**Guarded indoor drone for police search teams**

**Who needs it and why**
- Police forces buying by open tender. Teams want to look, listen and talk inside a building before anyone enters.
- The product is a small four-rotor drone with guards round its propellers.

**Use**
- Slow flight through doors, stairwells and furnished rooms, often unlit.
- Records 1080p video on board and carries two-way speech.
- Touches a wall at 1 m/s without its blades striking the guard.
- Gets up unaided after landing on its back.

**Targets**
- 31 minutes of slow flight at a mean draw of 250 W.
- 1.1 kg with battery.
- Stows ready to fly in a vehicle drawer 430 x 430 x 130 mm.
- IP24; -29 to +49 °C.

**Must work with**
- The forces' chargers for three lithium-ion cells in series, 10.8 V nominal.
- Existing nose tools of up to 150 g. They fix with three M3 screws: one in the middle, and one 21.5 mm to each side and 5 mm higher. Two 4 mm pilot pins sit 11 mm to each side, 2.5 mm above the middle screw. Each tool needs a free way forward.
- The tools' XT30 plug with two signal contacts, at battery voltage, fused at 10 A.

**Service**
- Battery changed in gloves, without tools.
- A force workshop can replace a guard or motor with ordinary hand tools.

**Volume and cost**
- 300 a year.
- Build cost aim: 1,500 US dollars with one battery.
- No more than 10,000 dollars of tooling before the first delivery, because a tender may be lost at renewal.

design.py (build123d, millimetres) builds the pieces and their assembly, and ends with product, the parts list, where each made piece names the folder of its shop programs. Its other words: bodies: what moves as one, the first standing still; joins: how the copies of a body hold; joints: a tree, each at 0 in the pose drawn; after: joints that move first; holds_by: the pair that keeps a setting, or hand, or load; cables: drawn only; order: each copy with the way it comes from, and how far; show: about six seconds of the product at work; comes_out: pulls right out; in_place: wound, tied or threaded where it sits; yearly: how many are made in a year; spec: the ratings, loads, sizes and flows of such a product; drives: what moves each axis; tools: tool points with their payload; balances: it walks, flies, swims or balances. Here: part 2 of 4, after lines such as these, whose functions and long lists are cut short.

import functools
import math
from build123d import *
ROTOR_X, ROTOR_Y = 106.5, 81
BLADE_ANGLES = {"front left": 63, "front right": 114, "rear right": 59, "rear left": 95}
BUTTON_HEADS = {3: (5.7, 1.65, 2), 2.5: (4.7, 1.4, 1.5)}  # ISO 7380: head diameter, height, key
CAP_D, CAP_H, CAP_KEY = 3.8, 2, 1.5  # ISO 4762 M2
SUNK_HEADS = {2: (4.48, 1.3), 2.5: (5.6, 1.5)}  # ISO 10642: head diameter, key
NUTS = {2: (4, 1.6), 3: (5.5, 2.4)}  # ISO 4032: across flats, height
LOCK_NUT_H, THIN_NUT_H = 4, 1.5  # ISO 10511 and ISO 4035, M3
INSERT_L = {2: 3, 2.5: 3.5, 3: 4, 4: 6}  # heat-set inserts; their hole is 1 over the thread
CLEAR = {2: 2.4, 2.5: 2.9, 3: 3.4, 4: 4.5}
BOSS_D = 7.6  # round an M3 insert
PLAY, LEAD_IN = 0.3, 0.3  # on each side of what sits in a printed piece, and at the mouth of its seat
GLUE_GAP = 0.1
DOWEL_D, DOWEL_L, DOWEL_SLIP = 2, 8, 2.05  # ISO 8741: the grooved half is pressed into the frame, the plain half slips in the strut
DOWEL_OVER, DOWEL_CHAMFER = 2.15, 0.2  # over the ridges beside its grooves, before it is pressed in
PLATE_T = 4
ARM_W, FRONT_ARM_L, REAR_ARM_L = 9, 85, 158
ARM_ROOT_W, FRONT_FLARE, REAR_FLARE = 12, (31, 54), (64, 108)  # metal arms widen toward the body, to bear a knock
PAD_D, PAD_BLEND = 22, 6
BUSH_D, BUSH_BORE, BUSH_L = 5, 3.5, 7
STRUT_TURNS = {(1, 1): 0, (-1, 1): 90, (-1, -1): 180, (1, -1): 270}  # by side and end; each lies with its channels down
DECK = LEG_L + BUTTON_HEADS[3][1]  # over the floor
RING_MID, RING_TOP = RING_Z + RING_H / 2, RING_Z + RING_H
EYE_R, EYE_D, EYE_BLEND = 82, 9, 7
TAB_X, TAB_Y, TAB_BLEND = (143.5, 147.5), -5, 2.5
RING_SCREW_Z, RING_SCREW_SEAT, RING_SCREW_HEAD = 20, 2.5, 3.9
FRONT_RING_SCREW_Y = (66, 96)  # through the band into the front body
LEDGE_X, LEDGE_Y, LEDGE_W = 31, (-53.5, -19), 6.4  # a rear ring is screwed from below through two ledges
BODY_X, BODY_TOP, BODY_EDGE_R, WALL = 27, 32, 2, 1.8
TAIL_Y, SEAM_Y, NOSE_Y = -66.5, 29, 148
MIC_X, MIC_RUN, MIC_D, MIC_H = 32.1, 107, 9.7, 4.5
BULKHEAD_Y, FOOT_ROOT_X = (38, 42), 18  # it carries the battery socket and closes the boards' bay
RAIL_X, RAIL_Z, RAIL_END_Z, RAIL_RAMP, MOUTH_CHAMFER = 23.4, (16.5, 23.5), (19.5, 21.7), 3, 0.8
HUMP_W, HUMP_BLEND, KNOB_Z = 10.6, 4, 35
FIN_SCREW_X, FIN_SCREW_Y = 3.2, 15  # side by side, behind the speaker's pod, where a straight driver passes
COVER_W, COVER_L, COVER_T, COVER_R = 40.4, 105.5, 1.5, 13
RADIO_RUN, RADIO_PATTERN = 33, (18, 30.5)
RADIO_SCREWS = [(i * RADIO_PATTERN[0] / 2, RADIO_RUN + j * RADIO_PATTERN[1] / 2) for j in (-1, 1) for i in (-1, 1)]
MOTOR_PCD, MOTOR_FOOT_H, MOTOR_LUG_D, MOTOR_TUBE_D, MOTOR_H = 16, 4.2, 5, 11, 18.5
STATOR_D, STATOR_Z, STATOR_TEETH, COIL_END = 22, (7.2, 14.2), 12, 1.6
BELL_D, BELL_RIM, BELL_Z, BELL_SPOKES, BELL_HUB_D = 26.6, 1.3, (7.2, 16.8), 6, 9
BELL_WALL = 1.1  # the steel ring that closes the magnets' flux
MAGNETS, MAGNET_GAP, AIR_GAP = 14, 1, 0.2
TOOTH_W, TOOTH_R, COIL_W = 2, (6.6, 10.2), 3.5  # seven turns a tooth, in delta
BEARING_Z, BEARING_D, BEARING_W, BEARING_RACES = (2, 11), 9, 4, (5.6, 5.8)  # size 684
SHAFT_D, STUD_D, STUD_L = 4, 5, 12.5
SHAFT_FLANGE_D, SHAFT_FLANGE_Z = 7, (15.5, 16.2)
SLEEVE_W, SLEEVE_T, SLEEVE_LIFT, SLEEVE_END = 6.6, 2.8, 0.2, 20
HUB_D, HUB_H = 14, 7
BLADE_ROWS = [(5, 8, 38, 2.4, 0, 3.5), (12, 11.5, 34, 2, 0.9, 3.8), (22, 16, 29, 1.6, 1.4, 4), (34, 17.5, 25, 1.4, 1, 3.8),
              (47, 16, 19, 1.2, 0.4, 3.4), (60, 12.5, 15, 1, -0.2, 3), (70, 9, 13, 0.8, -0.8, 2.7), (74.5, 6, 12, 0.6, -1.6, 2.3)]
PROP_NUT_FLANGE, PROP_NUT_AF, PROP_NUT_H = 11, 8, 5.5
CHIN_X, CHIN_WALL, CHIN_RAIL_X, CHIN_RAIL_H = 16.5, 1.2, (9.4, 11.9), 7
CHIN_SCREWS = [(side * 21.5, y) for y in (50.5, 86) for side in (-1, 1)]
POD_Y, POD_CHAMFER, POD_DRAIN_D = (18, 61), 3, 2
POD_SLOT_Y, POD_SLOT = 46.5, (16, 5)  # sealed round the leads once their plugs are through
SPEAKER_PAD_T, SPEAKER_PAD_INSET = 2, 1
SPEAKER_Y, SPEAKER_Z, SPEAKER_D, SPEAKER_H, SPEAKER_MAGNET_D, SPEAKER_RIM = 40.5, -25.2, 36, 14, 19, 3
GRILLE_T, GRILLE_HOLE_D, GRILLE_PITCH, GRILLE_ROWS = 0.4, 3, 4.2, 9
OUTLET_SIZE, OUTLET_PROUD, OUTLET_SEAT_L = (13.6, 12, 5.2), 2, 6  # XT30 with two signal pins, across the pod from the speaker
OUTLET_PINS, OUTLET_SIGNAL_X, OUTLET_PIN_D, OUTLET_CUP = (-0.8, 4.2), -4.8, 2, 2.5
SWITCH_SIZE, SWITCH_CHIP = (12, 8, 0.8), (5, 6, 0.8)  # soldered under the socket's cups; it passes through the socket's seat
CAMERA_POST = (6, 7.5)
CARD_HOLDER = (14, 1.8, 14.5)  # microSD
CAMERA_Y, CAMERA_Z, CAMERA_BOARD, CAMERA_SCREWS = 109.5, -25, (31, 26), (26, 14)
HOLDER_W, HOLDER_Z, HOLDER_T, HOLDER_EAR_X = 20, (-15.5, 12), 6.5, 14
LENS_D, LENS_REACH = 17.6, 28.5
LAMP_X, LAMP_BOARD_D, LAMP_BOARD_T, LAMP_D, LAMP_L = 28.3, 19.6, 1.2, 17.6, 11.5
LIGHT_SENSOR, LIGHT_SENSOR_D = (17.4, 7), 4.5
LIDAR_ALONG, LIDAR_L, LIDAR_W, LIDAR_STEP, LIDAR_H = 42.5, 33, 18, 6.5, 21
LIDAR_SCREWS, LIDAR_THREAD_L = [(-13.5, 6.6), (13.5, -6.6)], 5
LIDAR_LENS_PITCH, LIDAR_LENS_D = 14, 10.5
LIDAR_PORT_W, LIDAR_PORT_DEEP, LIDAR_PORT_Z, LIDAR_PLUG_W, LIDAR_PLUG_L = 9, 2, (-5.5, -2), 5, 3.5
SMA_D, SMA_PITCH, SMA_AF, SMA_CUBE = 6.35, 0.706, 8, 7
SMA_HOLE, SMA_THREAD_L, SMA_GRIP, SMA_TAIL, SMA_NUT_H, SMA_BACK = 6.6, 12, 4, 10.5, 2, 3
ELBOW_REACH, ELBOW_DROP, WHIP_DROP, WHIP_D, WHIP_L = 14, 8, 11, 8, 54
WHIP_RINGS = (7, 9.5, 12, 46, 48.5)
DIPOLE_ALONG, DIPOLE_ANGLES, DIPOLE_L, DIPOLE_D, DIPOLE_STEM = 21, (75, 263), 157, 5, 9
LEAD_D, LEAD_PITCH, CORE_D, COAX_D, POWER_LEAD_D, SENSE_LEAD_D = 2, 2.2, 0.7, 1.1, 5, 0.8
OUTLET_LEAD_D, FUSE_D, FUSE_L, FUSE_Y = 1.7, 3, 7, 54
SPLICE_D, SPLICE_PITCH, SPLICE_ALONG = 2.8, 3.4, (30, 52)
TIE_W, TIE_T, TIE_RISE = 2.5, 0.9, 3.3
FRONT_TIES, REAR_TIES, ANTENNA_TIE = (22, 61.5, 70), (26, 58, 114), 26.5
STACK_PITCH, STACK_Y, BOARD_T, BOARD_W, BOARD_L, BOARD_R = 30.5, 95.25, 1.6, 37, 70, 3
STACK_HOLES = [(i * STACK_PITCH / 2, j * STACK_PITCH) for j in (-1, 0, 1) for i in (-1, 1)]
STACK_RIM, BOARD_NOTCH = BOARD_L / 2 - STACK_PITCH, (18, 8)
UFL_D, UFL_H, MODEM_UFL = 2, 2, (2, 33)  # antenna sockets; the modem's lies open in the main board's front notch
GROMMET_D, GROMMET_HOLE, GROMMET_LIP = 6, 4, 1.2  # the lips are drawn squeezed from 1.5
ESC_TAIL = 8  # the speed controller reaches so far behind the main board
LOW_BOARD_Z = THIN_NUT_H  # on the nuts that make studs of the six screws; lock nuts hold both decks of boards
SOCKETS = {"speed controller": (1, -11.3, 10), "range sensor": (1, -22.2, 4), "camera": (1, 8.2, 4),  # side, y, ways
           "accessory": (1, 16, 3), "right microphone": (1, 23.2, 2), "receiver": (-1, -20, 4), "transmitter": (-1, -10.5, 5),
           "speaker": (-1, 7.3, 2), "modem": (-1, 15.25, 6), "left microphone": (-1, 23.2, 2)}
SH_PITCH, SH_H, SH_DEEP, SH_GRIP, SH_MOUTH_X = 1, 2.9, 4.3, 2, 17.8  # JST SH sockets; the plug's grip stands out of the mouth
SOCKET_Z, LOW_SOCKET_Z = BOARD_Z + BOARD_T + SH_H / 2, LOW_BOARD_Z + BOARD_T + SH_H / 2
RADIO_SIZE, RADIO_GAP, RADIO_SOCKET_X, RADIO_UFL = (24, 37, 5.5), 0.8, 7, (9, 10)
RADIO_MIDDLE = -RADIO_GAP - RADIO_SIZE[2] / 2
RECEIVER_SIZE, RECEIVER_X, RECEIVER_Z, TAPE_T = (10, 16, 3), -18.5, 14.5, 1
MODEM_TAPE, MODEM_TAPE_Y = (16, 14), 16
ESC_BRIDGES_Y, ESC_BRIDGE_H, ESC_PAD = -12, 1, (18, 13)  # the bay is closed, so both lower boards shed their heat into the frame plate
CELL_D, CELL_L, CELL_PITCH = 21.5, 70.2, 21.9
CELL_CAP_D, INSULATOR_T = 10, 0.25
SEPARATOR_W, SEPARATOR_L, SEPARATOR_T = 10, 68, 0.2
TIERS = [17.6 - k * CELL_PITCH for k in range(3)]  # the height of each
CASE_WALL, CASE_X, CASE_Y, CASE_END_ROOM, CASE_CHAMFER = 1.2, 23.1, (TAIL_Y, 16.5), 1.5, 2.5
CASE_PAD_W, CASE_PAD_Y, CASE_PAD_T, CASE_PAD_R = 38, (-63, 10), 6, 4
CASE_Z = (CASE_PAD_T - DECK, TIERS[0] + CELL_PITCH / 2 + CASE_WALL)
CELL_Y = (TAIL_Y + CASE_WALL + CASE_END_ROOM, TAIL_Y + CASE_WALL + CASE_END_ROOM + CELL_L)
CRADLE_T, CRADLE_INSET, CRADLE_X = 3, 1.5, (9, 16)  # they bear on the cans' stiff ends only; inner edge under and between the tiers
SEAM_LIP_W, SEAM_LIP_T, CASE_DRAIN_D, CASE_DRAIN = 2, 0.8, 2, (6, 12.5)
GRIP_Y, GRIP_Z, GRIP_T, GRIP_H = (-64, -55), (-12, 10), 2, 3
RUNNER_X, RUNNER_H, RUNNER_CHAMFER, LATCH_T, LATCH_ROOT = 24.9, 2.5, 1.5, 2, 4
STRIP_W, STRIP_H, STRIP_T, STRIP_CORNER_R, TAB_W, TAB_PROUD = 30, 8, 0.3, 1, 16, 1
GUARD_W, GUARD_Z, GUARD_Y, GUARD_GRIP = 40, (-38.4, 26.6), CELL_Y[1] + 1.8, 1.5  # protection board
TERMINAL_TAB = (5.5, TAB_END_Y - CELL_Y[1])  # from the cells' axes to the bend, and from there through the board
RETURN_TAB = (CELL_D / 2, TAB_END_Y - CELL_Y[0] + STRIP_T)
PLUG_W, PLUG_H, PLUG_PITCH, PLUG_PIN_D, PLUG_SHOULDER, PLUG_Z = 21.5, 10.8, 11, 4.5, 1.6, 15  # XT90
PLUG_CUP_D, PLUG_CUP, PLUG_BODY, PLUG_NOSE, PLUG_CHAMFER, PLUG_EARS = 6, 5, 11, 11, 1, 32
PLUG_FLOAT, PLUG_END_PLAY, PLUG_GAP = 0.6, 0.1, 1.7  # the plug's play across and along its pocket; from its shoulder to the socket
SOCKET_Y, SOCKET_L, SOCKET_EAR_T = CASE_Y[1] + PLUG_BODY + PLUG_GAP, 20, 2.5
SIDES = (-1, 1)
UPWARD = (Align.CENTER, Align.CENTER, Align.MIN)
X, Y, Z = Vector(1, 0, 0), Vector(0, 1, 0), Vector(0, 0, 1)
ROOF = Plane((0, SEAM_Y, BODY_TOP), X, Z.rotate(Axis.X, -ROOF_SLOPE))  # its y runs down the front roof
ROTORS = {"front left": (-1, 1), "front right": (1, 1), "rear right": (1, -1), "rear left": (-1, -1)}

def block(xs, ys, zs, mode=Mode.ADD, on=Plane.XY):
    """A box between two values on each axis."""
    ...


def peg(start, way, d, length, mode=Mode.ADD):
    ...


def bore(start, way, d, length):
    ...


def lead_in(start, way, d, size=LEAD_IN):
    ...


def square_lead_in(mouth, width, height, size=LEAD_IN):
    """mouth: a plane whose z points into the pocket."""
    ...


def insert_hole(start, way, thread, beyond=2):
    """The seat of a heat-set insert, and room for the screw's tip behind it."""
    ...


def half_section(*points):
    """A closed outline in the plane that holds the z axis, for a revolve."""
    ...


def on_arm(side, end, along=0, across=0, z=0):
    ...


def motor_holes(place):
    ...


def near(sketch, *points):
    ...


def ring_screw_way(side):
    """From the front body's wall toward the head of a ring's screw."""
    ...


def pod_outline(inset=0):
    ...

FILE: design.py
def make_chin():
    """The belly under the frame plate. Speaker and accessory socket look out of the pod's sides, clear of the floor."""
    top, sole, posts_y = -PLATE_T, SPEAKER_PAD_T - DECK, (CAMERA_Y - CAMERA_POST[1], CAMERA_Y)
    speaker = Vector(-CHIN_X, SPEAKER_Y, SPEAKER_Z)
    outlet = Plane((CHIN_X, POD_SLOT_Y, SPEAKER_Z), Y, -X)
    wide, high = OUTLET_SIZE[0] / 2 + GLUE_GAP, OUTLET_SIZE[2] / 2 + GLUE_GAP
    with BuildPart() as chin:
        extrude(pod_outline().moved(Pos(0, 0, sole)), top - sole)
        extrude(pod_outline(CHIN_WALL).moved(Pos(0, 0, sole + CHIN_WALL)), top - sole - 2 * CHIN_WALL, mode=Mode.SUBTRACT)
        peg(speaker, X, SPEAKER_D + 2 * CHIN_WALL + PLAY, SPEAKER_RIM + CHIN_WALL)
        bore(speaker, X, SPEAKER_D - SPEAKER_RIM, SPEAKER_RIM + CHIN_WALL)
        bore(speaker, X, SPEAKER_D + 2 * GLUE_GAP, SPEAKER_RIM)
        lead_in(speaker, X, SPEAKER_D + 2 * GLUE_GAP)
        bore((0, POD_Y[0], sole + CHIN_WALL + POD_DRAIN_D / 2 - GLUE_GAP), Y, POD_DRAIN_D, CHIN_WALL)
        with BuildSketch(Plane.XY.offset(top)):
            with Locations((0, POD_SLOT_Y)):
                SlotOverall(*POD_SLOT)
        extrude(amount=-CHIN_WALL, mode=Mode.SUBTRACT)
        block((-wide - CHIN_WALL, wide + CHIN_WALL), (-high - CHIN_WALL, high + CHIN_WALL), (0, OUTLET_SEAT_L), on=outlet)
        block((-wide, wide), (-high, high), (0, OUTLET_SEAT_L), Mode.SUBTRACT, outlet)
        square_lead_in(outlet, 2 * wide, 2 * high)
        block((-CHIN_RAIL_X[1], CHIN_RAIL_X[1]), (POD_Y[1], CAMERA_Y), (top - CHIN_RAIL_H, top))
        block((-CHIN_RAIL_X[0], CHIN_RAIL_X[0]), (POD_Y[1], CAMERA_Y - WALL), (top - CHIN_RAIL_H, top), Mode.SUBTRACT)
        for x, y in CHIN_SCREWS:
            root = CHIN_X if y < POD_Y[1] else CHIN_RAIL_X[1]
            block((math.copysign(root, x), x), (y - BOSS_D / 2, y + BOSS_D / 2), (top - INSERT_L[3], top))
            peg((x, y, top), -Z, BOSS_D, INSERT_L[3])
            insert_hole((x, y, top), -Z, 3)
        for side in SIDES:
            x, foot = side * CAMERA_SCREWS[0] / 2, CAMERA_Z - (CAMERA_SCREWS[1] + CAMERA_POST[0]) / 2
            block((x - CAMERA_POST[0] / 2, x + CAMERA_POST[0] / 2), posts_y, (foot, top))
            for up in SIDES:
                insert_hole((x, CAMERA_Y, CAMERA_Z + up * CAMERA_SCREWS[1] / 2), -Y, 2)
    return chin.part


# ---------------------------------------------------------------- rotor drives
def make_motor_base():
    """The leads leave toward +x in a sleeve that steps down to the arm."""
    lip = PAD_D / 2 + 0.5
    with BuildPart() as base:
        with BuildSketch(Plane.XZ):
            Polygon((4, SLEEVE_LIFT), (lip, SLEEVE_LIFT), (SLEEVE_END - 2.5, -PLATE_T + 0.1), (SLEEVE_END, -PLATE_T + 0.1),
                    (SLEEVE_END, SLEEVE_T - PLATE_T),
                    (SLEEVE_END - 1.5, SLEEVE_T - PLATE_T), (lip + 1, SLEEVE_T + SLEEVE_LIFT), (4, SLEEVE_T + SLEEVE_LIFT), align=None)
        extrude(amount=SLEEVE_W / 2, both=True)
        fillet([e for e in base.edges() if abs(e.center().Y) > 1 and e.bounding_box().size.X > 0.1], 0.9)
        with BuildSketch():
            with PolarLocations(0, 2, 45, 180):
                SlotCenterToCenter(MOTOR_PCD, MOTOR_LUG_D)
        extrude(amount=MOTOR_FOOT_H)
        Cylinder(MOTOR_TUBE_D / 2, BEARING_Z[1] + BEARING_W, align=UPWARD)
        Hole(BEARING_D / 2 - 0.6)
        bore((0, 0, 0), Z, BEARING_D, BEARING_Z[0] + BEARING_W)
        bore((0, 0, BEARING_Z[1]), Z, BEARING_D, BEARING_W)
        for p in motor_holes(Location()):
            bore(p, Z, 3, MOTOR_FOOT_H)
    return base.part


def stator_plan():
    with BuildSketch() as plan:
        Circle(STATOR_D / 2)
        Circle(TOOTH_R[1], mode=Mode.SUBTRACT)
        with PolarLocations(STATOR_D / 2, STATOR_TEETH, 180 / STATOR_TEETH):
            Rectangle(3, 1.2, mode=Mode.SUBTRACT)
        with PolarLocations(sum(TOOTH_R) / 2, STATOR_TEETH):
            Rectangle(TOOTH_R[1] - TOOTH_R[0] + 0.6, TOOTH_W)
        Circle(TOOTH_R[0])
        Circle(MOTOR_TUBE_D / 2, mode=Mode.SUBTRACT)
    return plan.sketch


def make_motor_stator():
    with BuildPart() as stator:
        extrude(stator_plan().moved(Pos(0, 0, STATOR_Z[0])), STATOR_Z[1] - STATOR_Z[0])
    return stator.part


def make_motor_windings():
    coil_l, middle = TOOTH_R[1] - TOOTH_R[0] - 0.4, sum(STATOR_Z) / 2
    with BuildPart() as coils:
        with BuildSketch(*[Plane.YZ.rotated((0, 0, k * 360 / STATOR_TEETH)).offset(TOOTH_R[0] + 0.1) for k in range(STATOR_TEETH)]):
            with Locations((0, middle)):
                SlotOverall(STATOR_Z[1] - STATOR_Z[0] + 2 * COIL_END, COIL_W, rotation=90)
                Rectangle(TOOTH_W, STATOR_Z[1] - STATOR_Z[0], mode=Mode.SUBTRACT)
        extrude(amount=coil_l)
        revolve(half_section((TOOTH_R[0] - 0.6, STATOR_Z[0] - 1.2), (TOOTH_R[0] + 0.6, STATOR_Z[0] - 1.2),
                             (TOOTH_R[0] + 0.6, STATOR_Z[0] - 0.3), (TOOTH_R[0] - 0.6, STATOR_Z[0] - 0.3)),
                Axis.Z)  # links from coil to coil
    return coils.part


def make_motor_bell():
    inner, mouth, spoke = BELL_D / 2 - BELL_WALL, BELL_D / 2 - BELL_RIM, 1.2
    with BuildPart() as bell:
        revolve(half_section((inner, BELL_Z[0]), (BELL_D / 2, BELL_Z[0]), (BELL_D / 2, BELL_Z[1] - 0.4), (BELL_D / 2 - 0.4, BELL_Z[1]),
                             (mouth, BELL_Z[1]), (mouth, BELL_Z[1] - 1.5), (inner, BELL_Z[1] - 1.5)), Axis.Z)
        for k in range(BELL_SPOKES):
            with BuildSketch(Plane.XZ.rotated((0, 0, k * 360 / BELL_SPOKES))):
                Polygon((SHAFT_D, BELL_Z[1] - 0.8), (inner, BELL_Z[1] - 0.9), (inner, BELL_Z[1] - 0.1), (SHAFT_D, MOTOR_H - 0.5),
                        align=None)
            extrude(amount=spoke / 2, both=True)
        peg((0, 0, SHAFT_FLANGE_Z[1]), Z, BELL_HUB_D, MOTOR_H - SHAFT_FLANGE_Z[1])
        Hole(STUD_D / 2)
    return bell.part


def make_motor_magnets():
    outer = BELL_D / 2 - BELL_WALL
    with BuildPart() as magnets:
        with BuildSketch(Plane.XY.offset(STATOR_Z[0])):
            Circle(outer)
            Circle(STATOR_D / 2 + AIR_GAP, mode=Mode.SUBTRACT)
            with PolarLocations(outer - 1.3, MAGNETS):
                Rectangle(2, MAGNET_GAP, mode=Mode.SUBTRACT)
        extrude(amount=STATOR_Z[1] - STATOR_Z[0])
    return magnets.part


def make_motor_shaft():
    """Hollow, with a flange under the bell's hub and the retaining screw's head under the lower bearing."""
    tip, collar, seat = MOTOR_H + STUD_L, BEARING_RACES[0] / 2, BEARING_Z[1] + BEARING_W
    flange = [(SHAFT_FLANGE_D / 2, z) for z in SHAFT_FLANGE_Z]
    with BuildPart() as shaft:
        revolve(half_section((0, 0.8), (collar, 0.8), (collar, BEARING_Z[0]), (SHAFT_D / 2, BEARING_Z[0]), (SHAFT_D / 2, seat),
                             (collar, seat), (collar, SHAFT_FLANGE_Z[0]), *flange,
                        (STUD_D / 2, SHAFT_FLANGE_Z[1]), (STUD_D / 2, tip - 0.4), (STUD_D / 2 - 0.4, tip), (1, tip), (1, BEARING_Z[1]),
                             (0, BEARING_Z[1])), Axis.Z)
    return shaft.part


def sleeve(outside, inside, length):
    with BuildPart() as tube:
        Cylinder(outside / 2, length, align=UPWARD)
        Hole(inside / 2)
    return tube.part


def make_bearing_outer_ring():
    return sleeve(BEARING_D, BEARING_RACES[1], BEARING_W)


def make_bearing_inner_ring():
    return sleeve(BEARING_RACES[0], SHAFT_D, BEARING_W)


def blade_section(radius, chord, pitch, thick, sweep, height):
    """A cambered section; the leading edge lies toward +y, and higher."""
    camber = 0.04 * chord
    with BuildSketch(Plane((radius, sweep, height), Y.rotate(Axis.X, pitch), X)) as foil:
        with BuildLine():
            tail = Line((-chord / 2, -0.15), (-chord / 2, 0.15))
            Spline(tail @ 1, (-0.2 * chord, camber + 0.35 * thick), (0.15 * chord, camber + thick / 2),
                   (0.42 * chord, 0.3 * camber + 0.3 * thick), (chord / 2, 0))
            Spline((chord / 2, 0), (0.42 * chord, 0.3 * camber - 0.3 * thick), (0.15 * chord, camber - thick / 2),
                   (-0.2 * chord, camber - 0.35 * thick), tail @ 0)
        make_face()
    return foil.sketch


@functools.cache
def make_propeller_ccw():
    with BuildPart() as blade:
        loft([blade_section(*row) for row in BLADE_ROWS])
    with BuildPart() as propeller:
        Cylinder(HUB_D / 2, HUB_H, align=UPWARD)
        with PolarLocations(0, 3):
            add(blade.part)
        Hole(STUD_D / 2)
    return propeller.part


def make_propeller_cw():
    with BuildPart() as propeller:
        add(make_propeller_ccw().mirror(Plane.XZ))
    return propeller.part


def make_propeller_nut():
    with BuildPart() as nut:
        revolve(half_section((0, 0), (PROP_NUT_FLANGE / 2, 0), (PROP_NUT_FLANGE / 2, 0.7), (PROP_NUT_AF / 2 - 0.1, 1.5),
                             (PROP_NUT_AF / 2 - 0.1, PROP_NUT_H - 0.7),
                        (PROP_NUT_AF / 2 - 0.8, PROP_NUT_H), (0, PROP_NUT_H)), Axis.Z)
        with BuildSketch():
            RegularPolygon(PROP_NUT_AF / 2, 6, major_radius=False)
        extrude(amount=PROP_NUT_H - 1.8)
        Hole(STUD_D / 2)
    return nut.part


# ---------------------------------------------------------------- camera and sensors
def make_camera():
    """Board, filter switcher and lens mount; it looks along +y from the back of the board."""
    front = BOARD_T + HOLDER_T
    with BuildPart() as camera:
        block((-CAMERA_BOARD[0] / 2, CAMERA_BOARD[0] / 2), (0, BOARD_T), (-CAMERA_BOARD[1] / 2, CAMERA_BOARD[1] / 2))
        wide, thick, long = CARD_HOLDER  # the card goes in from below, between the posts
        block((-wide / 2, wide / 2), (-thick, 0), (-CAMERA_BOARD[1] / 2, long - CAMERA_BOARD[1] / 2))
        block((1 - wide / 2, wide / 2 - 1), (0.4 - thick, -0.4), (-CAMERA_BOARD[1] / 2, long - 1 - CAMERA_BOARD[1] / 2), Mode.SUBTRACT)
        with BuildSketch(Plane.XZ.offset(-BOARD_T)):
            with Locations((0, sum(HOLDER_Z) / 2)):
                RectangleRounded(HOLDER_W, HOLDER_Z[1] - HOLDER_Z[0], 1.5)
        extrude(amount=-HOLDER_T)
        with BuildSketch(Plane.XZ.offset(-front)):
            SlotOverall(2 * HOLDER_EAR_X, 7)
        extrude(amount=HOLDER_T - LAMP_BOARD_T - 1)
        block((1 - HOLDER_W / 2, HOLDER_W / 2 - 1), (front, front + 4), (HOLDER_Z[1] - 4, HOLDER_Z[1] - 0.5))  # the switcher's coil
        with BuildSketch(Plane.XY):
            Polygon((0, front), (7.8, front), (7.8, front + 7), (6, front + 7), (6, front + 9), (7.3, front + 9), (7.3, LENS_REACH - 7),
                    (LENS_D / 2, LENS_REACH - 5.5),
                    (LENS_D / 2, LENS_REACH - 0.4), (LENS_D / 2 - 0.4, LENS_REACH), (LENS_D / 2 - 1.3, LENS_REACH),
                    (LENS_D / 2 - 1.3, LENS_REACH - 1.5), (0, LENS_REACH - 1.5), align=None)
        revolve(axis=Axis.Y)  # M12 mount and lens barrel
        for side in SIDES:
            bore((side * (HOLDER_EAR_X - 2.5), front, 0), -Y, 1.6, 2)
            for up in SIDES:
                bore((side * CAMERA_SCREWS[0] / 2, 0, up * CAMERA_SCREWS[1] / 2), Y, CLEAR[2], BOARD_T)
    return camera.part


def dome(d, edge, crown):
    with BuildPart() as lens:
        with BuildSketch(Plane.XZ):
            with BuildLine():
                Polyline((0, crown), (0, 0), (d / 2, 0), (d / 2, edge))
                TangentArc((0, crown), (d / 2, edge), tangent=(1, 0))
            make_face()
        revolve(axis=Axis.Z)
    return lens.part


def make_camera_lens():
    return dome(LENS_D - 2.6, 0.8, 2.6)


def make_infrared_lamp():
    """Its board reaches toward -x, to the camera's screws; it shines along +y."""
    reach = LAMP_X - HOLDER_W / 2 - 0.3
    with BuildPart() as lamp:
        with BuildSketch(Plane.XZ):
            Circle(LAMP_BOARD_D / 2)
            Rectangle(reach, LAMP_BOARD_D, align=(Align.MAX, Align.CENTER))
        extrude(amount=-LAMP_BOARD_T)
        peg((0, LAMP_BOARD_T, 0), Y, LAMP_D, LAMP_L)
        bore((0, LAMP_BOARD_T + 1, 0), Y, LAMP_D - 1.6, LAMP_L)
        block((-12.8, -10), (LAMP_BOARD_T, LAMP_BOARD_T + 1), (-2, 2))
        block((-12.5, -9.5), (LAMP_BOARD_T, LAMP_BOARD_T + 1.6), (-9, -5.5))  # threshold trimmer
        for up in SIDES:
            bore((CAMERA_SCREWS[0] / 2 - LAMP_X, 0, up * CAMERA_SCREWS[1] / 2), Y, CLEAR[2], LAMP_BOARD_T)
    return lamp.part

def make_lamp_reflector():
    r, deep = LAMP_D / 2 - 0.8, LAMP_L - 2.5
    with BuildPart() as reflector:
        revolve(half_section((0, 0), (r, 0), (r, deep), (r - 1.5, deep), (4.5, deep - 3), (0, deep - 3)), Axis.Z)
        with Locations((0, 0, deep - 4.5)):
            Sphere(4.2)
    return reflector.part


def make_lamp_lens():
    return dome(LAMP_D - 1.6, 1.2, 1.6)


def make_light_sensor():
    return dome(LIGHT_SENSOR_D, 4.5, 5.3)


def make_microphone():
    with BuildPart() as capsule:
        Cylinder(MIC_D / 2, MIC_H, align=UPWARD)
        fillet(capsule.edges().group_by(Axis.Z)[-1], 0.3)
        with Locations((0, 0, MIC_H)):
            Hole(0.25, 0.4)
            with PolarLocations(1, 6):
                Hole(0.25, 0.4)
            with PolarLocations(1.9, 12):
                Hole(0.25, 0.4)
    return capsule.part


def make_range_sensor():
    """It hangs from z = 0 and looks down; the plug is on its front."""
    with BuildPart() as lidar:
        with BuildSketch():
            RectangleRounded(LIDAR_L, LIDAR_W, 1.5)
        extrude(amount=-LIDAR_STEP)
        with BuildSketch(Plane.XZ) as side:
            with Locations((0, -LIDAR_STEP)):
                Rectangle(LIDAR_L - 1.5, LIDAR_H - LIDAR_STEP, align=(Align.CENTER, Align.MAX))
            fillet(side.vertices().group_by(Axis.Y)[0], 3)
        extrude(amount=LIDAR_W / 2 - 0.5, both=True)
        for hand in SIDES:
            bore((hand * LIDAR_LENS_PITCH / 2, 0, -LIDAR_H), Z, LIDAR_LENS_D, 1)  # sending and receiving lens
        block((-LIDAR_PORT_W / 2, LIDAR_PORT_W / 2), (-LIDAR_W / 2, LIDAR_PORT_DEEP - LIDAR_W / 2), LIDAR_PORT_Z, Mode.SUBTRACT)
        for x, y in LIDAR_SCREWS:
            bore((x, y, 0), -Z, 2, LIDAR_THREAD_L)
    return lidar.part


def make_sensor_plug():
    floor = LIDAR_PORT_DEEP - LIDAR_W / 2
    with BuildPart() as plug:
        block((LIDAR_PORT_W / 2 - LIDAR_PLUG_W, LIDAR_PORT_W / 2), (floor - LIDAR_PLUG_L, floor), LIDAR_PORT_Z)
        chamfer(plug.edges().group_by(Axis.Y)[0], 0.5)
    return plug.part


# ---------------------------------------------------------------- antennas
def hexagon(af, start, length):
    with BuildSketch(Plane.XY.offset(start)) as flats:
        RegularPolygon(af / 2, 6, major_radius=False)
    extrude(flats.sketch, length)


def make_antenna_socket():
    """Its collar bears on the outside of the ring's tab, whose inside lies at z = 0."""
    with BuildPart() as socket:
        hexagon(SMA_AF, TAB_X[1] - TAB_X[0], SMA_NUT_H)
        peg((0, 0, -SMA_BACK), Z, SMA_D, SMA_BACK + SMA_THREAD_L)
    return socket.part


def make_socket_boot():
    with BuildPart() as boot:
        revolve(half_section((0, -SMA_BACK), (1.9, -SMA_BACK), (1.9, 2 - SMA_TAIL), (1.1, -SMA_TAIL), (0, -SMA_TAIL)), Axis.Z)
    return boot.part


def make_socket_nut():
    with BuildPart() as nut:
        hexagon(SMA_AF, -SMA_NUT_H, SMA_NUT_H)
        Hole(SMA_D / 2)
    return nut.part


def sma_plug(reach):
    """Coupling nut, neck and corner cube of a right-angle plug; the nut's mouth lies at z = 0."""
    with BuildPart() as plug:
        Cylinder(SMA_AF / 2 - 0.2, 1.5, align=UPWARD)
        hexagon(SMA_AF, 1.5, 5.5)
        Cylinder(2.6, reach, align=UPWARD)
        with Locations((0, 0, reach)):
            Box(SMA_CUBE, SMA_CUBE, SMA_CUBE)
        cube_edges = plug.edges().filter_by(GeomType.LINE).filter_by(lambda e: abs(e.length - SMA_CUBE) < 1e-3)
        chamfer([e for e in cube_edges if e.center().Z > reach - SMA_CUBE / 2 - 0.1], 0.4)
        bore((0, 0, 0), Z, SMA_D, SMA_GRIP)
    return plug.part


def make_antenna_elbow():
    with BuildPart() as elbow:
        add(sma_plug(ELBOW_REACH))
        peg((0, 0, ELBOW_REACH), X, 5.2, ELBOW_DROP)
        peg((ELBOW_DROP - 3, 0, ELBOW_REACH), X, SMA_D, SMA_GRIP + 3)
    return elbow.part


def make_antenna_plug():
    return sma_plug(WHIP_DROP)


def make_antenna_rod():
    with BuildPart() as rod:
        peg((SMA_CUBE / 2, 0, WHIP_DROP), X, WHIP_D, WHIP_L - SMA_CUBE / 2)
        fillet(rod.edges().filter_by(GeomType.CIRCLE).sort_by(Axis.X)[-1], 1.5)
        for x in WHIP_RINGS:
            with Locations(Plane((x, 0, WHIP_DROP), z_dir=X)):
                Torus(WHIP_D / 2 + 0.1, 0.4, mode=Mode.SUBTRACT)
    return rod.part


def make_control_antenna():
    """A dipole; its stem lies along +x under z = 0."""
    r, tip, wire, cap = DIPOLE_D / 2, DIPOLE_L / 2, 0.65, 1.6
    half = [(r - 0.1, 0), (r - 0.1, 14), (1.5, 17), (1.5, 20), (wire, 20), (wire, tip - 13), (cap, tip - 12), (cap, tip - 1), (0.8, tip),
            (0, tip)]
    with BuildPart() as element:
        revolve(half_section((0, 0), *half), Axis.Z)
    with BuildPart() as antenna:
        block((-r - 1, DIPOLE_STEM), (-ARM_W / 2 + 1, ARM_W / 2 - 1), (-DIPOLE_D, 0))
        for angle in DIPOLE_ANGLES:
            add(element.part.moved(Plane((0, 0, -r), z_dir=X.rotate(Axis.Z, angle)).location))
    return antenna.part


def cable_tie(arm_w, under=0):
    """Drawn tight round an arm, the leads on it and whatever hangs under it; the head is at +y."""
    half, low = arm_w / 2, -PLATE_T - under
    with BuildSketch(Plane.YZ) as bundle:
        waist = [(half, -PLATE_T)] if under else []
        side = [(half - 1 if under else half, low), *waist, (half, 0.6), (ARM_W / 2 - 2, TIE_RISE)]
        Polygon(*side, *[(-y, z) for y, z in side[::-1]], align=None)
    with BuildPart() as tie:
        extrude(offset(bundle.sketch, TIE_T, mode=Mode.PRIVATE), TIE_W / 2, both=True)
        if under:
            block((-2.3, 2.3), (-2.3, 2.3), (low - 4, low - TIE_T / 2))
        else:
            block((-2.3, 2.3), (half + TIE_T / 2, half + 4), (low - 1, low + 3.5))
        extrude(bundle.sketch, TIE_W, both=True, mode=Mode.SUBTRACT)
    return tie.part


def make_cable_tie():
    return cable_tie(ARM_W)


def make_root_tie():
    return cable_tie(ARM_ROOT_W)


def make_antenna_tie():
    return cable_tie(ARM_W, DIPOLE_D)


def make_lead_splice():
    return sleeve(SPLICE_D, LEAD_D, SPLICE_ALONG[1] - SPLICE_ALONG[0])


def make_lead_bush():
    # Slit to take the leads, and filled with the sealant that glues it in; drawn as a whole tube
    return sleeve(BUSH_D, BUSH_BORE, BUSH_L)


# ---------------------------------------------------------------- fasteners
def screw(d, length, head, key):
    with BuildPart() as part:
        add(head)
        peg((0, 0, 0), -Z, d, length)
        chamfer(part.edges().group_by(Axis.Z)[0], 0.12 * d)
        top = part.part.bounding_box().max.Z
        with BuildSketch(Plane.XY.offset(top)):
            RegularPolygon(key / 2, 6, major_radius=False)
        extrude(amount=-0.6 * top, mode=Mode.SUBTRACT)
    return part.part


def make_button_screw(d, length):
    across, high, key = BUTTON_HEADS[d]
    with BuildPart() as head:
        with BuildSketch(Plane.XZ):
            with BuildLine():
                Polyline((0.65 * key, high), (0, high), (0, 0), (across / 2, 0), (across / 2, 0.15 * high))
                RadiusArc((0.65 * key, high), (across / 2, 0.15 * high), across / 2)
            make_face()
        revolve(axis=Axis.Z)
    return screw(d, length, head.part, key)


def make_cap_screw(length):
    with BuildPart() as head:
        Cylinder(CAP_D / 2, CAP_H, align=UPWARD)
        chamfer(head.edges().group_by(Axis.Z)[-1], 0.15)
    return screw(2, length, head.part, CAP_KEY)


def make_sunk_screw(d, length):
    """Its length counts from the top of the head, at z = 0."""
    across, key = SUNK_HEADS[d]
    cone, tip = (across - d) / 2, 0.1 * d
    with BuildPart() as part:
        revolve(half_section((0, 0), (across / 2, 0), (d / 2, -cone), (d / 2, tip - length), (d / 2 - tip, -length), (0, -length)), Axis.Z)
        with BuildSketch():
            RegularPolygon(key / 2, 6, major_radius=False)
        extrude(amount=-0.7 * cone, mode=Mode.SUBTRACT)
    return part.part


def make_nut(thread):
    with BuildPart() as nut:
        hexagon(NUTS[thread][0], 0, NUTS[thread][1])
        Hole(thread / 2)
    return nut.part


def make_thin_nut():
    with BuildPart() as nut:
        hexagon(NUTS[3][0], 0, THIN_NUT_H)
        Hole(3 / 2)
    return nut.part


def make_lock_nut():
    across, high = NUTS[3]
    with BuildPart() as nut:
        hexagon(across, 0, high)
        with Locations((0, 0, high)):  # the collar over the nylon ring
            Cone(0.47 * across, 0.4 * across, LOCK_NUT_H - high, align=UPWARD)
        Hole(3 / 2)
    return nut.part


def make_insert(thread):
    with BuildPart() as insert:
        peg((0, 0, 0), -Z, thread + 1, INSERT_L[thread])
        Hole(thread / 2)
    return insert.part


def make_dowel():
    """Three ridges rise from its lower end to its middle."""
    foot = 0.8 * DOWEL_D / 2
    with BuildPart() as dowel:
        Cylinder(DOWEL_D / 2, DOWEL_L, align=UPWARD)
        chamfer(dowel.edges().filter_by(GeomType.CIRCLE), DOWEL_CHAMFER)
        with Locations((0, 0, DOWEL_CHAMFER)), PolarLocations(foot, 3):  # their grooves are left out
            Cone(0.9 * (DOWEL_D / 2 - foot), DOWEL_OVER / 2 - foot, DOWEL_L / 2 - DOWEL_CHAMFER, align=UPWARD)
    return dowel.part


def make_threaded_rod(length):
    with BuildPart() as rod:
        peg((0, 0, 0), -Z, 3, length)
        chamfer(rod.edges().group_by(Axis.Z)[0], 0.36)
    return rod.part


# ---------------------------------------------------------------- boards
def board_outline():
    with BuildSketch() as plan:
        Rectangle(BOARD_W, BOARD_L)
        with GridLocations(0, BOARD_L, 1, 2):  # the battery leads pass at the back, the modem's antenna lead at the front
            Rectangle(BOARD_NOTCH[0], 2 * BOARD_NOTCH[1], mode=Mode.SUBTRACT)
        fillet(plan.vertices(), BOARD_R)
    return plan.sketch


def make_main_board():
    """Flight controller, the two 5 V supplies and the audio stages."""
    with BuildPart() as board:
        extrude(board_outline(), BOARD_T)
        with Locations(*STACK_HOLES):
            Hole(GROMMET_HOLE / 2)
    return board.part


def stack_board(ys, holes):
    with BuildPart() as board:
        block((-BOARD_W / 2, BOARD_W / 2), ys, (0, BOARD_T))
        fillet(board.edges().filter_by(Axis.Z), BOARD_R)
        with Locations(*holes):
            Hole(CLEAR[3] / 2)
    return board.part


def low_socket(name):
    """The socket of a lower board lies under its partner on the main board."""
    side, y, ways = SOCKETS[name]
    half = (ways + 2) * SH_PITCH / 2
    block((side * (SH_MOUTH_X - SH_DEEP), side * SH_MOUTH_X), (y - half, y + half), (BOARD_T, BOARD_T + SH_H))


def make_signal_plug(ways):
    """A JST SH plug; the leads leave along +x."""
    # Only the grip that stands out of the socket is drawn
    with BuildPart() as plug:
        Box(SH_GRIP, (ways + 1) * SH_PITCH, SH_H, align=(Align.MIN, Align.CENTER, Align.CENTER))
        block((SH_GRIP / 2, SH_GRIP), (-(ways + 2) * SH_PITCH / 2, (ways + 2) * SH_PITCH / 2), (-SH_H / 4, SH_H / 4))
        for k in range(ways):
            bore((0, (k - (ways - 1) / 2) * SH_PITCH, 0), X, CORE_D, SH_GRIP)
    return plug.part


def make_speed_controller():
    with BuildPart() as esc:
        add(stack_board((-BOARD_L / 2 - ESC_TAIL, STACK_RIM), STACK_HOLES[:4]))
        for z, way in ((BOARD_T, Align.MIN), (0, Align.MAX)):  # twelve half bridges, on both sides
            with Locations((0, ESC_BRIDGES_Y, z)):
                with GridLocations(4.6, 4.6, 4, 3):
                    Box(3.3, 3.3, ESC_BRIDGE_H, align=(Align.CENTER, Align.CENTER, way))
        for x in (-7.5, 0, 7.5):
            peg((x, 0, BOARD_T), Z, 6.3, 4)  # bulk capacitors
        low_socket("speed controller")
    return esc.part


def make_modem():
    with BuildPart() as modem:
        add(stack_board((STACK_RIM + 1, BOARD_L / 2), STACK_HOLES[4:]))
        block((-12, 4), (8, 26), (BOARD_T, BOARD_T + 2.4))  # shielded radio
        block((5, 17), (9, 23), (BOARD_T, BOARD_T + 1.4))  # SIM holder; the card is fitted once, with the front body off
        low_socket("modem")
        peg((*MODEM_UFL, BOARD_T), Z, UFL_D, UFL_H)
    return modem.part


def make_video_transmitter():
    """It hangs from z = 0 on four bosses; its socket looks forward, its antenna socket down."""
    w, l, h = RADIO_SIZE
    half = (SOCKETS["transmitter"][2] + 2) * SH_PITCH / 2
    with BuildPart() as radio:
        block((-w / 2, w / 2), (-l / 2, l / 2), (-RADIO_GAP - h, -RADIO_GAP))
        fillet(radio.edges().filter_by(Axis.Z), 1)
        for x, run in RADIO_SCREWS:
            peg((x, run - RADIO_RUN, 0), -Z, 4, RADIO_GAP)
            bore((x, run - RADIO_RUN, 0), -Z, 2, h)
        block((RADIO_SOCKET_X - half, RADIO_SOCKET_X + half), (l / 2, l / 2 + SH_DEEP), (RADIO_MIDDLE - SH_H / 2, RADIO_MIDDLE + SH_H / 2))
        peg((*RADIO_UFL, -RADIO_GAP - h), -Z, UFL_D, UFL_H)
    return radio.part


def slab(width, length, thick):
    with BuildPart() as part:
        Box(width, length, thick, align=UPWARD)
    return part.part


def make_thermal_pad():
    return slab(RADIO_SIZE[0] - 2, RADIO_PATTERN[1] - 6, RADIO_GAP)


def make_controller_pad():
    """Drawn squeezed between the bridges and the frame plate."""
    return slab(*ESC_PAD, LOW_BOARD_Z - ESC_BRIDGE_H)


def make_receiver():
    return slab(*RECEIVER_SIZE)


def make_receiver_tape():
    return slab(*RECEIVER_SIZE[:2], TAPE_T)


def make_modem_tape():
    """Drawn squeezed between the modem and the frame plate."""
    return slab(*MODEM_TAPE, LOW_BOARD_Z)


def make_grommet():
    r, waist, top = GROMMET_D / 2, GROMMET_HOLE / 2, 2 * GROMMET_LIP + BOARD_T
    with BuildPart() as grommet:
        revolve(half_section((1.55, 0), (r, 0), (r, GROMMET_LIP), (waist, GROMMET_LIP), (waist, top - GROMMET_LIP), (r, top - GROMMET_LIP),
                             (r, top), (1.55, top)), Axis.Z)
    return grommet.part


def make_speaker():
    """The cone faces down from z = 0, behind its perforated steel front."""
    r, magnet, basket = SPEAKER_D / 2, SPEAKER_MAGNET_D / 2, SPEAKER_D / 2 - SPEAKER_RIM
    with BuildPart() as speaker:
        revolve(half_section((0, 0), (r, 0), (r, SPEAKER_RIM), (basket, SPEAKER_RIM), (magnet, SPEAKER_H / 2), (magnet, SPEAKER_H),
                             (0, SPEAKER_H)), Axis.Z)
        revolve(half_section((0, GRILLE_T), (r - 1.5, GRILLE_T), (r - 1.5, 1.2), (5, 5), (0, 3.5)), Axis.Z, mode=Mode.SUBTRACT)
        with BuildSketch():
            with HexLocations(GRILLE_PITCH / 2, GRILLE_ROWS, GRILLE_ROWS) as grid:
                spots = [p.position for p in grid.local_locations]
            with Locations(*[p for p in spots if p.length < basket - GRILLE_HOLE_D / 4]):
                Circle(GRILLE_HOLE_D / 2)
        extrude(amount=GRILLE_T, mode=Mode.SUBTRACT)
    return speaker.part


def make_speaker_pad():
    """The sole of the speaker's pod."""
    with BuildPart() as pad:
        extrude(pod_outline(SPEAKER_PAD_INSET), SPEAKER_PAD_T)
    return pad.part


def make_accessory_socket():
    """Its mouth lies at y = 0."""
    w, l, h = OUTLET_SIZE
    with BuildPart() as outlet:
        block((-w / 2, w / 2), (-l, 0), (-h / 2, h / 2))
        for x in OUTLET_PINS:
            bore((x, 0, 0), -Y, OUTLET_PIN_D, l / 2)
            peg((x, -l, 0), -Y, OUTLET_PIN_D, OUTLET_CUP)
        for up in SIDES:
            bore((OUTLET_SIGNAL_X, 0, up * OUTLET_PIN_D / 2), -Y, OUTLET_PIN_D / 2, l / 2)
    return outlet.part


def make_accessory_switch():
    """In the socket's coordinates."""
    (w, l, t), (chip_w, chip_l, chip_t) = SWITCH_SIZE, SWITCH_CHIP
    front, top = -OUTLET_SIZE[1], -OUTLET_PIN_D / 2
    with BuildPart() as switch:
        block((-w / 2, w / 2), (front - l, front), (top - t, top))
        block((-chip_w / 2, chip_w / 2), (front - (l + chip_l) / 2, front - (l - chip_l) / 2), (top - t - chip_t, top - t))
    return switch.part


def make_accessory_fuse():
    return sleeve(FUSE_D, OUTLET_LEAD_D, FUSE_L)


# ---------------------------------------------------------------- battery
def case_solid(inset):
    """The case's block, that much under its skin; the chamfers at the front lead it into the tail."""
    with BuildPart() as solid:
        block((inset - CASE_X, CASE_X - inset), (CASE_Y[0] + inset, CASE_Y[1] - inset), (CASE_Z[0] + inset, CASE_Z[1] - inset))
        front, belly = solid.faces().sort_by(Axis.Y)[-1], solid.faces().sort_by(Axis.Z)[0]
        chamfer([*front.edges().sort_by(Axis.Z)[1:], *belly.edges().filter_by(Axis.Y)], CASE_CHAMFER - inset * (2 - math.sqrt(2)))
    return solid.part


def case_ribs():
    """Cradles for the cans' ends, and the grooves that hold the protection board by its edges."""
    with BuildPart() as ribs:
        for y in (CELL_Y[0] + CRADLE_INSET, CELL_Y[1] - CRADLE_INSET - CRADLE_T):
            block((-CASE_X, CASE_X), (y, y + CRADLE_T), CASE_Z)
        with BuildSketch(Plane((0, CELL_Y[0], TIERS[1]), X, Y)):
            with GridLocations(0, CELL_PITCH, 1, len(TIERS)):
                SlotCenterToCenter(CELL_PITCH, CELL_PITCH - 0.06)
        extrude(amount=CELL_L, mode=Mode.SUBTRACT)
        block((-CRADLE_X[0], CRADLE_X[0]), CELL_Y, CASE_Z, Mode.SUBTRACT)
        block((-CRADLE_X[1], CRADLE_X[1]), CELL_Y, (TIERS[2], CASE_Z[1]), Mode.SUBTRACT)
        groove = (GUARD_Y - GLUE_GAP, GUARD_Y + BOARD_T + GLUE_GAP)
        for side in SIDES:
            block((side * (GUARD_W / 2 - GUARD_GRIP), side * CASE_X), (groove[0] - CASE_WALL, groove[1] + CASE_WALL), CASE_Z)
        block((-GUARD_W / 2 - PLAY, GUARD_W / 2 + PLAY), groove, (GUARD_Z[0] - PLAY, GUARD_Z[1] + PLAY), Mode.SUBTRACT)
        for side in SIDES:
            mouth = Plane((side * (GUARD_W / 2 - GUARD_GRIP), sum(groove) / 2, sum(GUARD_Z) / 2), Y, X * side)
            square_lead_in(mouth, groove[1] - groove[0], GUARD_Z[1] - GUARD_Z[0] + 2 * PLAY)
    return ribs.part


def plug_pocket():
    """The plug floats across its pocket on its leads; the case's wall takes the push on its heel, the lip the pull on its shoulder."""
    heel = CASE_Y[1] - PLUG_END_PLAY
    with BuildPart() as pocket:
        with BuildSketch(Plane((0, heel, PLUG_Z), X, Y)):
            Rectangle(PLUG_W + 2 * PLUG_FLOAT, PLUG_H + 2 * PLUG_FLOAT)
        extrude(amount=PLUG_BODY + 2 * PLUG_END_PLAY)
        extrude(plug_nose(heel, 2 * PLUG_FLOAT).moved(Pos(0, 0, PLUG_Z)), PLUG_BODY + PLUG_GAP)
        with BuildSketch(Plane((0, heel, PLUG_Z), X, Y)):  # room for the cups
            SlotCenterToCenter(PLUG_PITCH, PLUG_CUP_D + 2 * PLUG_FLOAT + PLAY)
        extrude(amount=-PLUG_CUP)
    return pocket.part


@functools.cache
def battery_case():
    snout_x, snout_z = PLUG_W / 2 + PLUG_FLOAT + CASE_WALL, PLUG_H / 2 + PLUG_FLOAT + CASE_WALL
    with BuildPart() as room:
        add(case_solid(CASE_WALL))
        add(case_ribs(), mode=Mode.SUBTRACT)
    with BuildPart() as runners:
        block((-RUNNER_X, RUNNER_X), (CASE_Y[0], CASE_Y[1] - CASE_CHAMFER), (RAIL_Z[1], RAIL_Z[1] + RUNNER_H))
        chamfer(runners.faces().sort_by(Axis.Y)[-1].edges().sort_by(Axis.Z)[:-1], RUNNER_CHAMFER)
    with BuildPart() as grips:  # ledges for finger and thumb, just under the skirt
        for y in GRIP_Y:
            block((-CASE_X - GRIP_H, CASE_X + GRIP_H), (y - GRIP_T / 2, y + GRIP_T / 2), GRIP_Z)
        fillet(grips.edges().filter_by(Axis.Y), GRIP_H - 1)
    with BuildPart() as case:
        add([case_solid(0), runners.part, grips.part])
        block((-snout_x, snout_x), (CASE_Y[1], CASE_Y[1] + PLUG_BODY + PLUG_END_PLAY + CASE_WALL), (PLUG_Z - snout_z, PLUG_Z + snout_z))
        add([room.part, plug_pocket()], mode=Mode.SUBTRACT)
        bore((*CASE_DRAIN, CASE_Z[0]), Z, CASE_DRAIN_D, CASE_WALL)
    return case.part


def latch_root(play):
    return (-HUMP_W / 2 - play, 0), (TAIL_Y, TAIL_Y + LATCH_T + play), (CASE_Z[1] - LATCH_ROOT - play, CASE_Z[1])


def make_battery_shell_right():
    with BuildPart() as lip:  # it reaches into the left shell, and the seam is glued on it
        add(case_solid(CASE_WALL))
        block((0, SEAM_LIP_W), CASE_Y, CASE_Z, Mode.INTERSECT)
        add(case_solid(CASE_WALL + GLUE_GAP))
        block((-SEAM_LIP_W, SEAM_LIP_W), CASE_Y, CASE_Z, Mode.INTERSECT)
        add([case_solid(CASE_WALL + GLUE_GAP + SEAM_LIP_T), plug_pocket()], mode=Mode.SUBTRACT)
        block((-SEAM_LIP_W, SEAM_LIP_W), CELL_Y, (TIERS[0], CASE_Z[1]), Mode.SUBTRACT)  # the top cells pass here, under the body's roof
    with BuildPart() as shell:
        add(battery_case())
        split(bisect_by=Plane.YZ, keep=Keep.TOP)
        add(lip.part)
        xs, ys, zs = latch_root(0)
        block((xs[0], -xs[0]), ys, zs)
        with BuildSketch(Plane((0, TAIL_Y, KNOB_Z), X, Y)):  # the latch, which the thumb screw clamps to the tail
            Circle(HUMP_W / 2)
            Rectangle(HUMP_W, KNOB_Z - CASE_Z[1], align=(Align.CENTER, Align.MIN))
            Circle(CLEAR[4] / 2, mode=Mode.SUBTRACT)
        extrude(amount=LATCH_T)
    return shell.part


def make_battery_shell_left():
    with BuildPart() as shell:
        add(battery_case())
        split(bisect_by=Plane.YZ, keep=Keep.BOTTOM)
        block(*latch_root(GLUE_GAP), Mode.SUBTRACT)
    return shell.part


def battery_pad_outline():
    with BuildSketch() as plan:
        with Locations((0, sum(CASE_PAD_Y) / 2)):
            RectangleRounded(CASE_PAD_W, CASE_PAD_Y[1] - CASE_PAD_Y[0], CASE_PAD_R)
    return plan.sketch


def make_battery_pad():
    with BuildPart() as pad:
        extrude(battery_pad_outline(), CASE_PAD_T)
    return pad.part


def make_cell():
    with BuildPart() as cell:
        Cylinder(CELL_D / 2, CELL_L - INSULATOR_T, align=UPWARD)
        fillet(cell.edges().filter_by(GeomType.CIRCLE), 0.6)
        Cylinder(CELL_CAP_D / 2, CELL_L, align=UPWARD)  # the positive cap
    return cell.part


def make_cell_insulator():
    """Keeps the strip on the positive cap off the shoulder of the can."""
    return sleeve(CELL_D - 1, CELL_CAP_D + 1, INSULATOR_T)


def make_tier_separator():
    """Fish paper along the top of a cell, whose axis is z; it keeps the next tier off the can."""
    with BuildPart() as tape:
        with BuildSketch():
            Circle(CELL_D / 2 + SEPARATOR_T)
            Circle(CELL_D / 2, mode=Mode.SUBTRACT)
            Rectangle(SEPARATOR_W, CELL_D, align=(Align.CENTER, Align.MIN), mode=Mode.INTERSECT)
        extrude(amount=SEPARATOR_L / 2, both=True)
    return tape.part


def strip_outline(height, tab_end=None):
    """The part of a strip that lies on the cells' ends, with its tab as far as y = tab_end."""
    with BuildSketch() as plan:
        RectangleRounded(STRIP_W, height, STRIP_CORNER_R)
        if tab_end:
            Rectangle(TAB_W, tab_end, align=(Align.CENTER, Align.MIN))
    return plan.sketch


def end_strip(neck, reach):
    """Joins the two cells at an end of the chain; its tab is bent up at y = neck, and goes through the protection board."""
    with BuildPart() as strip:
        extrude(strip_outline(STRIP_H), STRIP_T)
        with BuildSketch(Plane.YZ) as side:
            Polygon((0, 0), (neck + STRIP_T, 0), (neck + STRIP_T, reach), (neck, reach), (neck, STRIP_T), (0, STRIP_T), align=None)
            fillet(near(side, (neck + STRIP_T, 0)), 2 * STRIP_T)
            fillet(near(side, (neck, STRIP_T)), STRIP_T)
        extrude(amount=TAB_W / 2, both=True)
    return strip.part


def make_terminal_strip():
    return end_strip(*TERMINAL_TAB)


def make_return_strip():
    """Brings the minus forward under the bottom tier, whose cans are at the same potential."""
    return end_strip(*RETURN_TAB)


def make_link_strip():
    """Joins two tiers in series."""
    with BuildPart() as strip:
        extrude(strip_outline(CELL_PITCH + STRIP_H), STRIP_T)
    return strip.part


def make_protection_board():
    """It stands before the cells, its back at y = 0."""
    bead = Vector(CELL_PITCH / 2, 0, TIERS[0]) + Vector(-1, 0, -1).normalized() * (CELL_D / 2 + 1.1)
    with BuildPart() as board:
        block((-GUARD_W / 2, GUARD_W / 2), (0, BOARD_T), GUARD_Z)
        for z, way in ((TIERS[0] + TERMINAL_TAB[0], 1), (TIERS[2] - RETURN_TAB[0], -1)):
            block((-TAB_W / 2, TAB_W / 2), (0, BOARD_T), (z, z + way * STRIP_T), Mode.SUBTRACT)
        with Locations(Plane((0, BOARD_T, TIERS[2] - 3), X, Y)):
            with GridLocations(6.5, 7, 5, 2):  # the switching transistors
                Box(5, 6, 1, align=UPWARD)
        block((-5, 5), (BOARD_T, BOARD_T + 3), (TIERS[1] - 3, TIERS[1] + 3))  # fuse
        peg(bead, -Y, 2, CELL_L / 4)  # the thermistor lies on a can
    return board.part


def plug_nose(y, play):
    with BuildSketch(Plane((0, y, 0), X, Y)) as nose:
        Rectangle(PLUG_W - 2 * PLUG_SHOULDER + play, PLUG_H - 2 * PLUG_SHOULDER + play)
        chamfer(nose.vertices().group_by(Axis.X)[0], 1.8)  # the key
    return nose.sketch


def make_battery_plug():
    """Along +y from its heel; the solder cups behind it are drawn in their sleeves."""
    with BuildPart() as plug:
        block((-PLUG_W / 2, PLUG_W / 2), (0, PLUG_BODY), (-PLUG_H / 2, PLUG_H / 2))
        extrude(plug_nose(PLUG_BODY, 0), PLUG_NOSE)
        chamfer(plug.edges().group_by(Axis.Y)[-1], PLUG_CHAMFER)
        for side in SIDES:
            peg((side * PLUG_PITCH / 2, 0, 0), -Y, PLUG_CUP_D, PLUG_CUP)
            bore((side * PLUG_PITCH / 2, PLUG_BODY, 0), Y, PLUG_PIN_D, PLUG_NOSE)
    return plug.part


def make_battery_socket():
    """Along +y from its mouth."""
    with BuildPart() as socket:
        block((-PLUG_W / 2, PLUG_W / 2), (0, SOCKET_L), (-PLUG_H / 2, PLUG_H / 2))
        extrude(plug_nose(0, 0.2), PLUG_NOSE, mode=Mode.SUBTRACT)
        chamfer(socket.faces().sort_by(Axis.Y)[0].inner_wires()[0].edges(), 2 * LEAD_IN)
        with BuildSketch(Plane((0, BULKHEAD_Y[0] - SOCKET_Y, 0), X, Y)):
            SlotCenterToCenter(PLUG_EARS, PLUG_H - 0.4)
            Rectangle(PLUG_W, PLUG_H, mode=Mode.SUBTRACT)
            with GridLocations(PLUG_EARS, 0, 2, 1):
                Circle(CLEAR[2.5] / 2, mode=Mode.SUBTRACT)
        extrude(amount=-SOCKET_EAR_T)
        for side in SIDES:
            peg((side * PLUG_PITCH / 2, 2, 0), Y, PLUG_PIN_D, PLUG_NOSE)
            peg((side * PLUG_PITCH / 2, SOCKET_L, 0), Y, PLUG_CUP_D, PLUG_CUP)
    return socket.part


# ---------------------------------------------------------------- places
ON_DECK = Pos(0, 0, DECK)
ON_ROOF = ON_DECK * ROOF.location
SLOPE = ROOF.z_dir


def facing(at, way):
    """The place of a screw, insert or round part whose +z points along way."""
    return ON_DECK * Plane(at, z_dir=way).location


MOTORS = [ON_DECK * on_arm(side, end, z=PLATE_T) for side, end in ROTORS.values()]

PROPELLERS = [ON_DECK * Location((side * ROTOR_X, end * ROTOR_Y, PLATE_T + MOTOR_H), (0, 0, BLADE_ANGLES[name]))
              for name, (side, end) in ROTORS.items()]
POST_EYES = [(side * (ROTOR_X + EYE_R), ROTOR_Y) for side in SIDES]
LEG_EYES = [(side * ROTOR_X, ROTOR_Y + EYE_R) for side in SIDES]
REAR_EYES = [(x, -y) for x, y in POST_EYES + LEG_EYES]
CAMERA_SEATS = [(i * CAMERA_SCREWS[0] / 2, CAMERA_Z + j * CAMERA_SCREWS[1] / 2) for i in SIDES for j in SIDES]
SOCKET_EARS = [side * PLUG_EARS / 2 for side in SIDES]
FRONT_RING_SCREWS = [(Vector(side * BODY_X, y, RING_SCREW_Z), ring_screw_way(side)) for side in SIDES for y in FRONT_RING_SCREW_Y]
REAR_RING_SCREWS = [(side * LEDGE_X, y) for side in SIDES for y in LEDGE_Y]
LAMPS = [ON_DECK * Location((side * LAMP_X, CAMERA_Y + BOARD_T, CAMERA_Z), (0, 90 - 90 * side, 0)) for side in SIDES]
ANTENNAS = [ON_DECK * Plane((side * TAB_X[0], 0, RING_MID), -Z, X * side).location for side in SIDES]
ELBOW = Pos(0, 0, SMA_THREAD_L - SMA_GRIP)
WHIP = ELBOW * Plane((ELBOW_DROP, 0, ELBOW_REACH), -Z, X).location
# On the left front arm the antenna's tie takes the place of the first
TIES = [(side, end, along) for side, end in ROTORS.values() for along in (FRONT_TIES if end > 0 else REAR_TIES)][1:]
ROOT_TIES = [(side, end, along) for side, end, along in TIES if along > (FRONT_FLARE if end > 0 else REAR_FLARE)[1]]
SLIM_TIES = [spot for spot in TIES if spot not in ROOT_TIES]
OUTLET = ON_DECK * Location((CHIN_X + OUTLET_PROUD, POD_SLOT_Y, SPEAKER_Z), (0, 0, -90))
RADIO_PLUG_RUN = RADIO_RUN + RADIO_SIZE[1] / 2 + SH_DEEP
RADIO_PLUG = ON_ROOF * Location((RADIO_SOCKET_X, RADIO_PLUG_RUN, RADIO_MIDDLE - COVER_T), (0, 0, 90))
FIN_SCREWS = [(side * FIN_SCREW_X, FIN_SCREW_Y) for side in SIDES]
CELLS = [facing((side * CELL_PITCH / 2, CELL_Y[k % 2], z), Y * (-1) ** k) for k, z in enumerate(TIERS) for side in SIDES]
BOARD_LINKS, PLUG_WAYS = ("speed controller", "modem"), (2, 3, 4, 5, 6, 10)
FUSE_Z = LOW_BOARD_Z + BOARD_T + FUSE_D / 2
SIGNAL_PLUGS = [(*SOCKETS[name], SOCKET_Z) for name in SOCKETS] + [(*SOCKETS[name], LOW_SOCKET_Z) for name in BOARD_LINKS]


def plug_places(ways):
    return [ON_DECK * Location((side * SH_MOUTH_X, STACK_Y + y, z), (0, 0, 90 - 90 * side)) for side, y, count,
            z in SIGNAL_PLUGS if count == ways]


def strut_place(side, end):
    return ON_DECK * Location((side * ROTOR_X, end * ROTOR_Y, 0), (0, 0, STRUT_TURNS[side, end]))


def tie_place(side, end, along):
    return ON_DECK * on_arm(side, end, along) * Rot(0, 0, 90 - 90 * side)
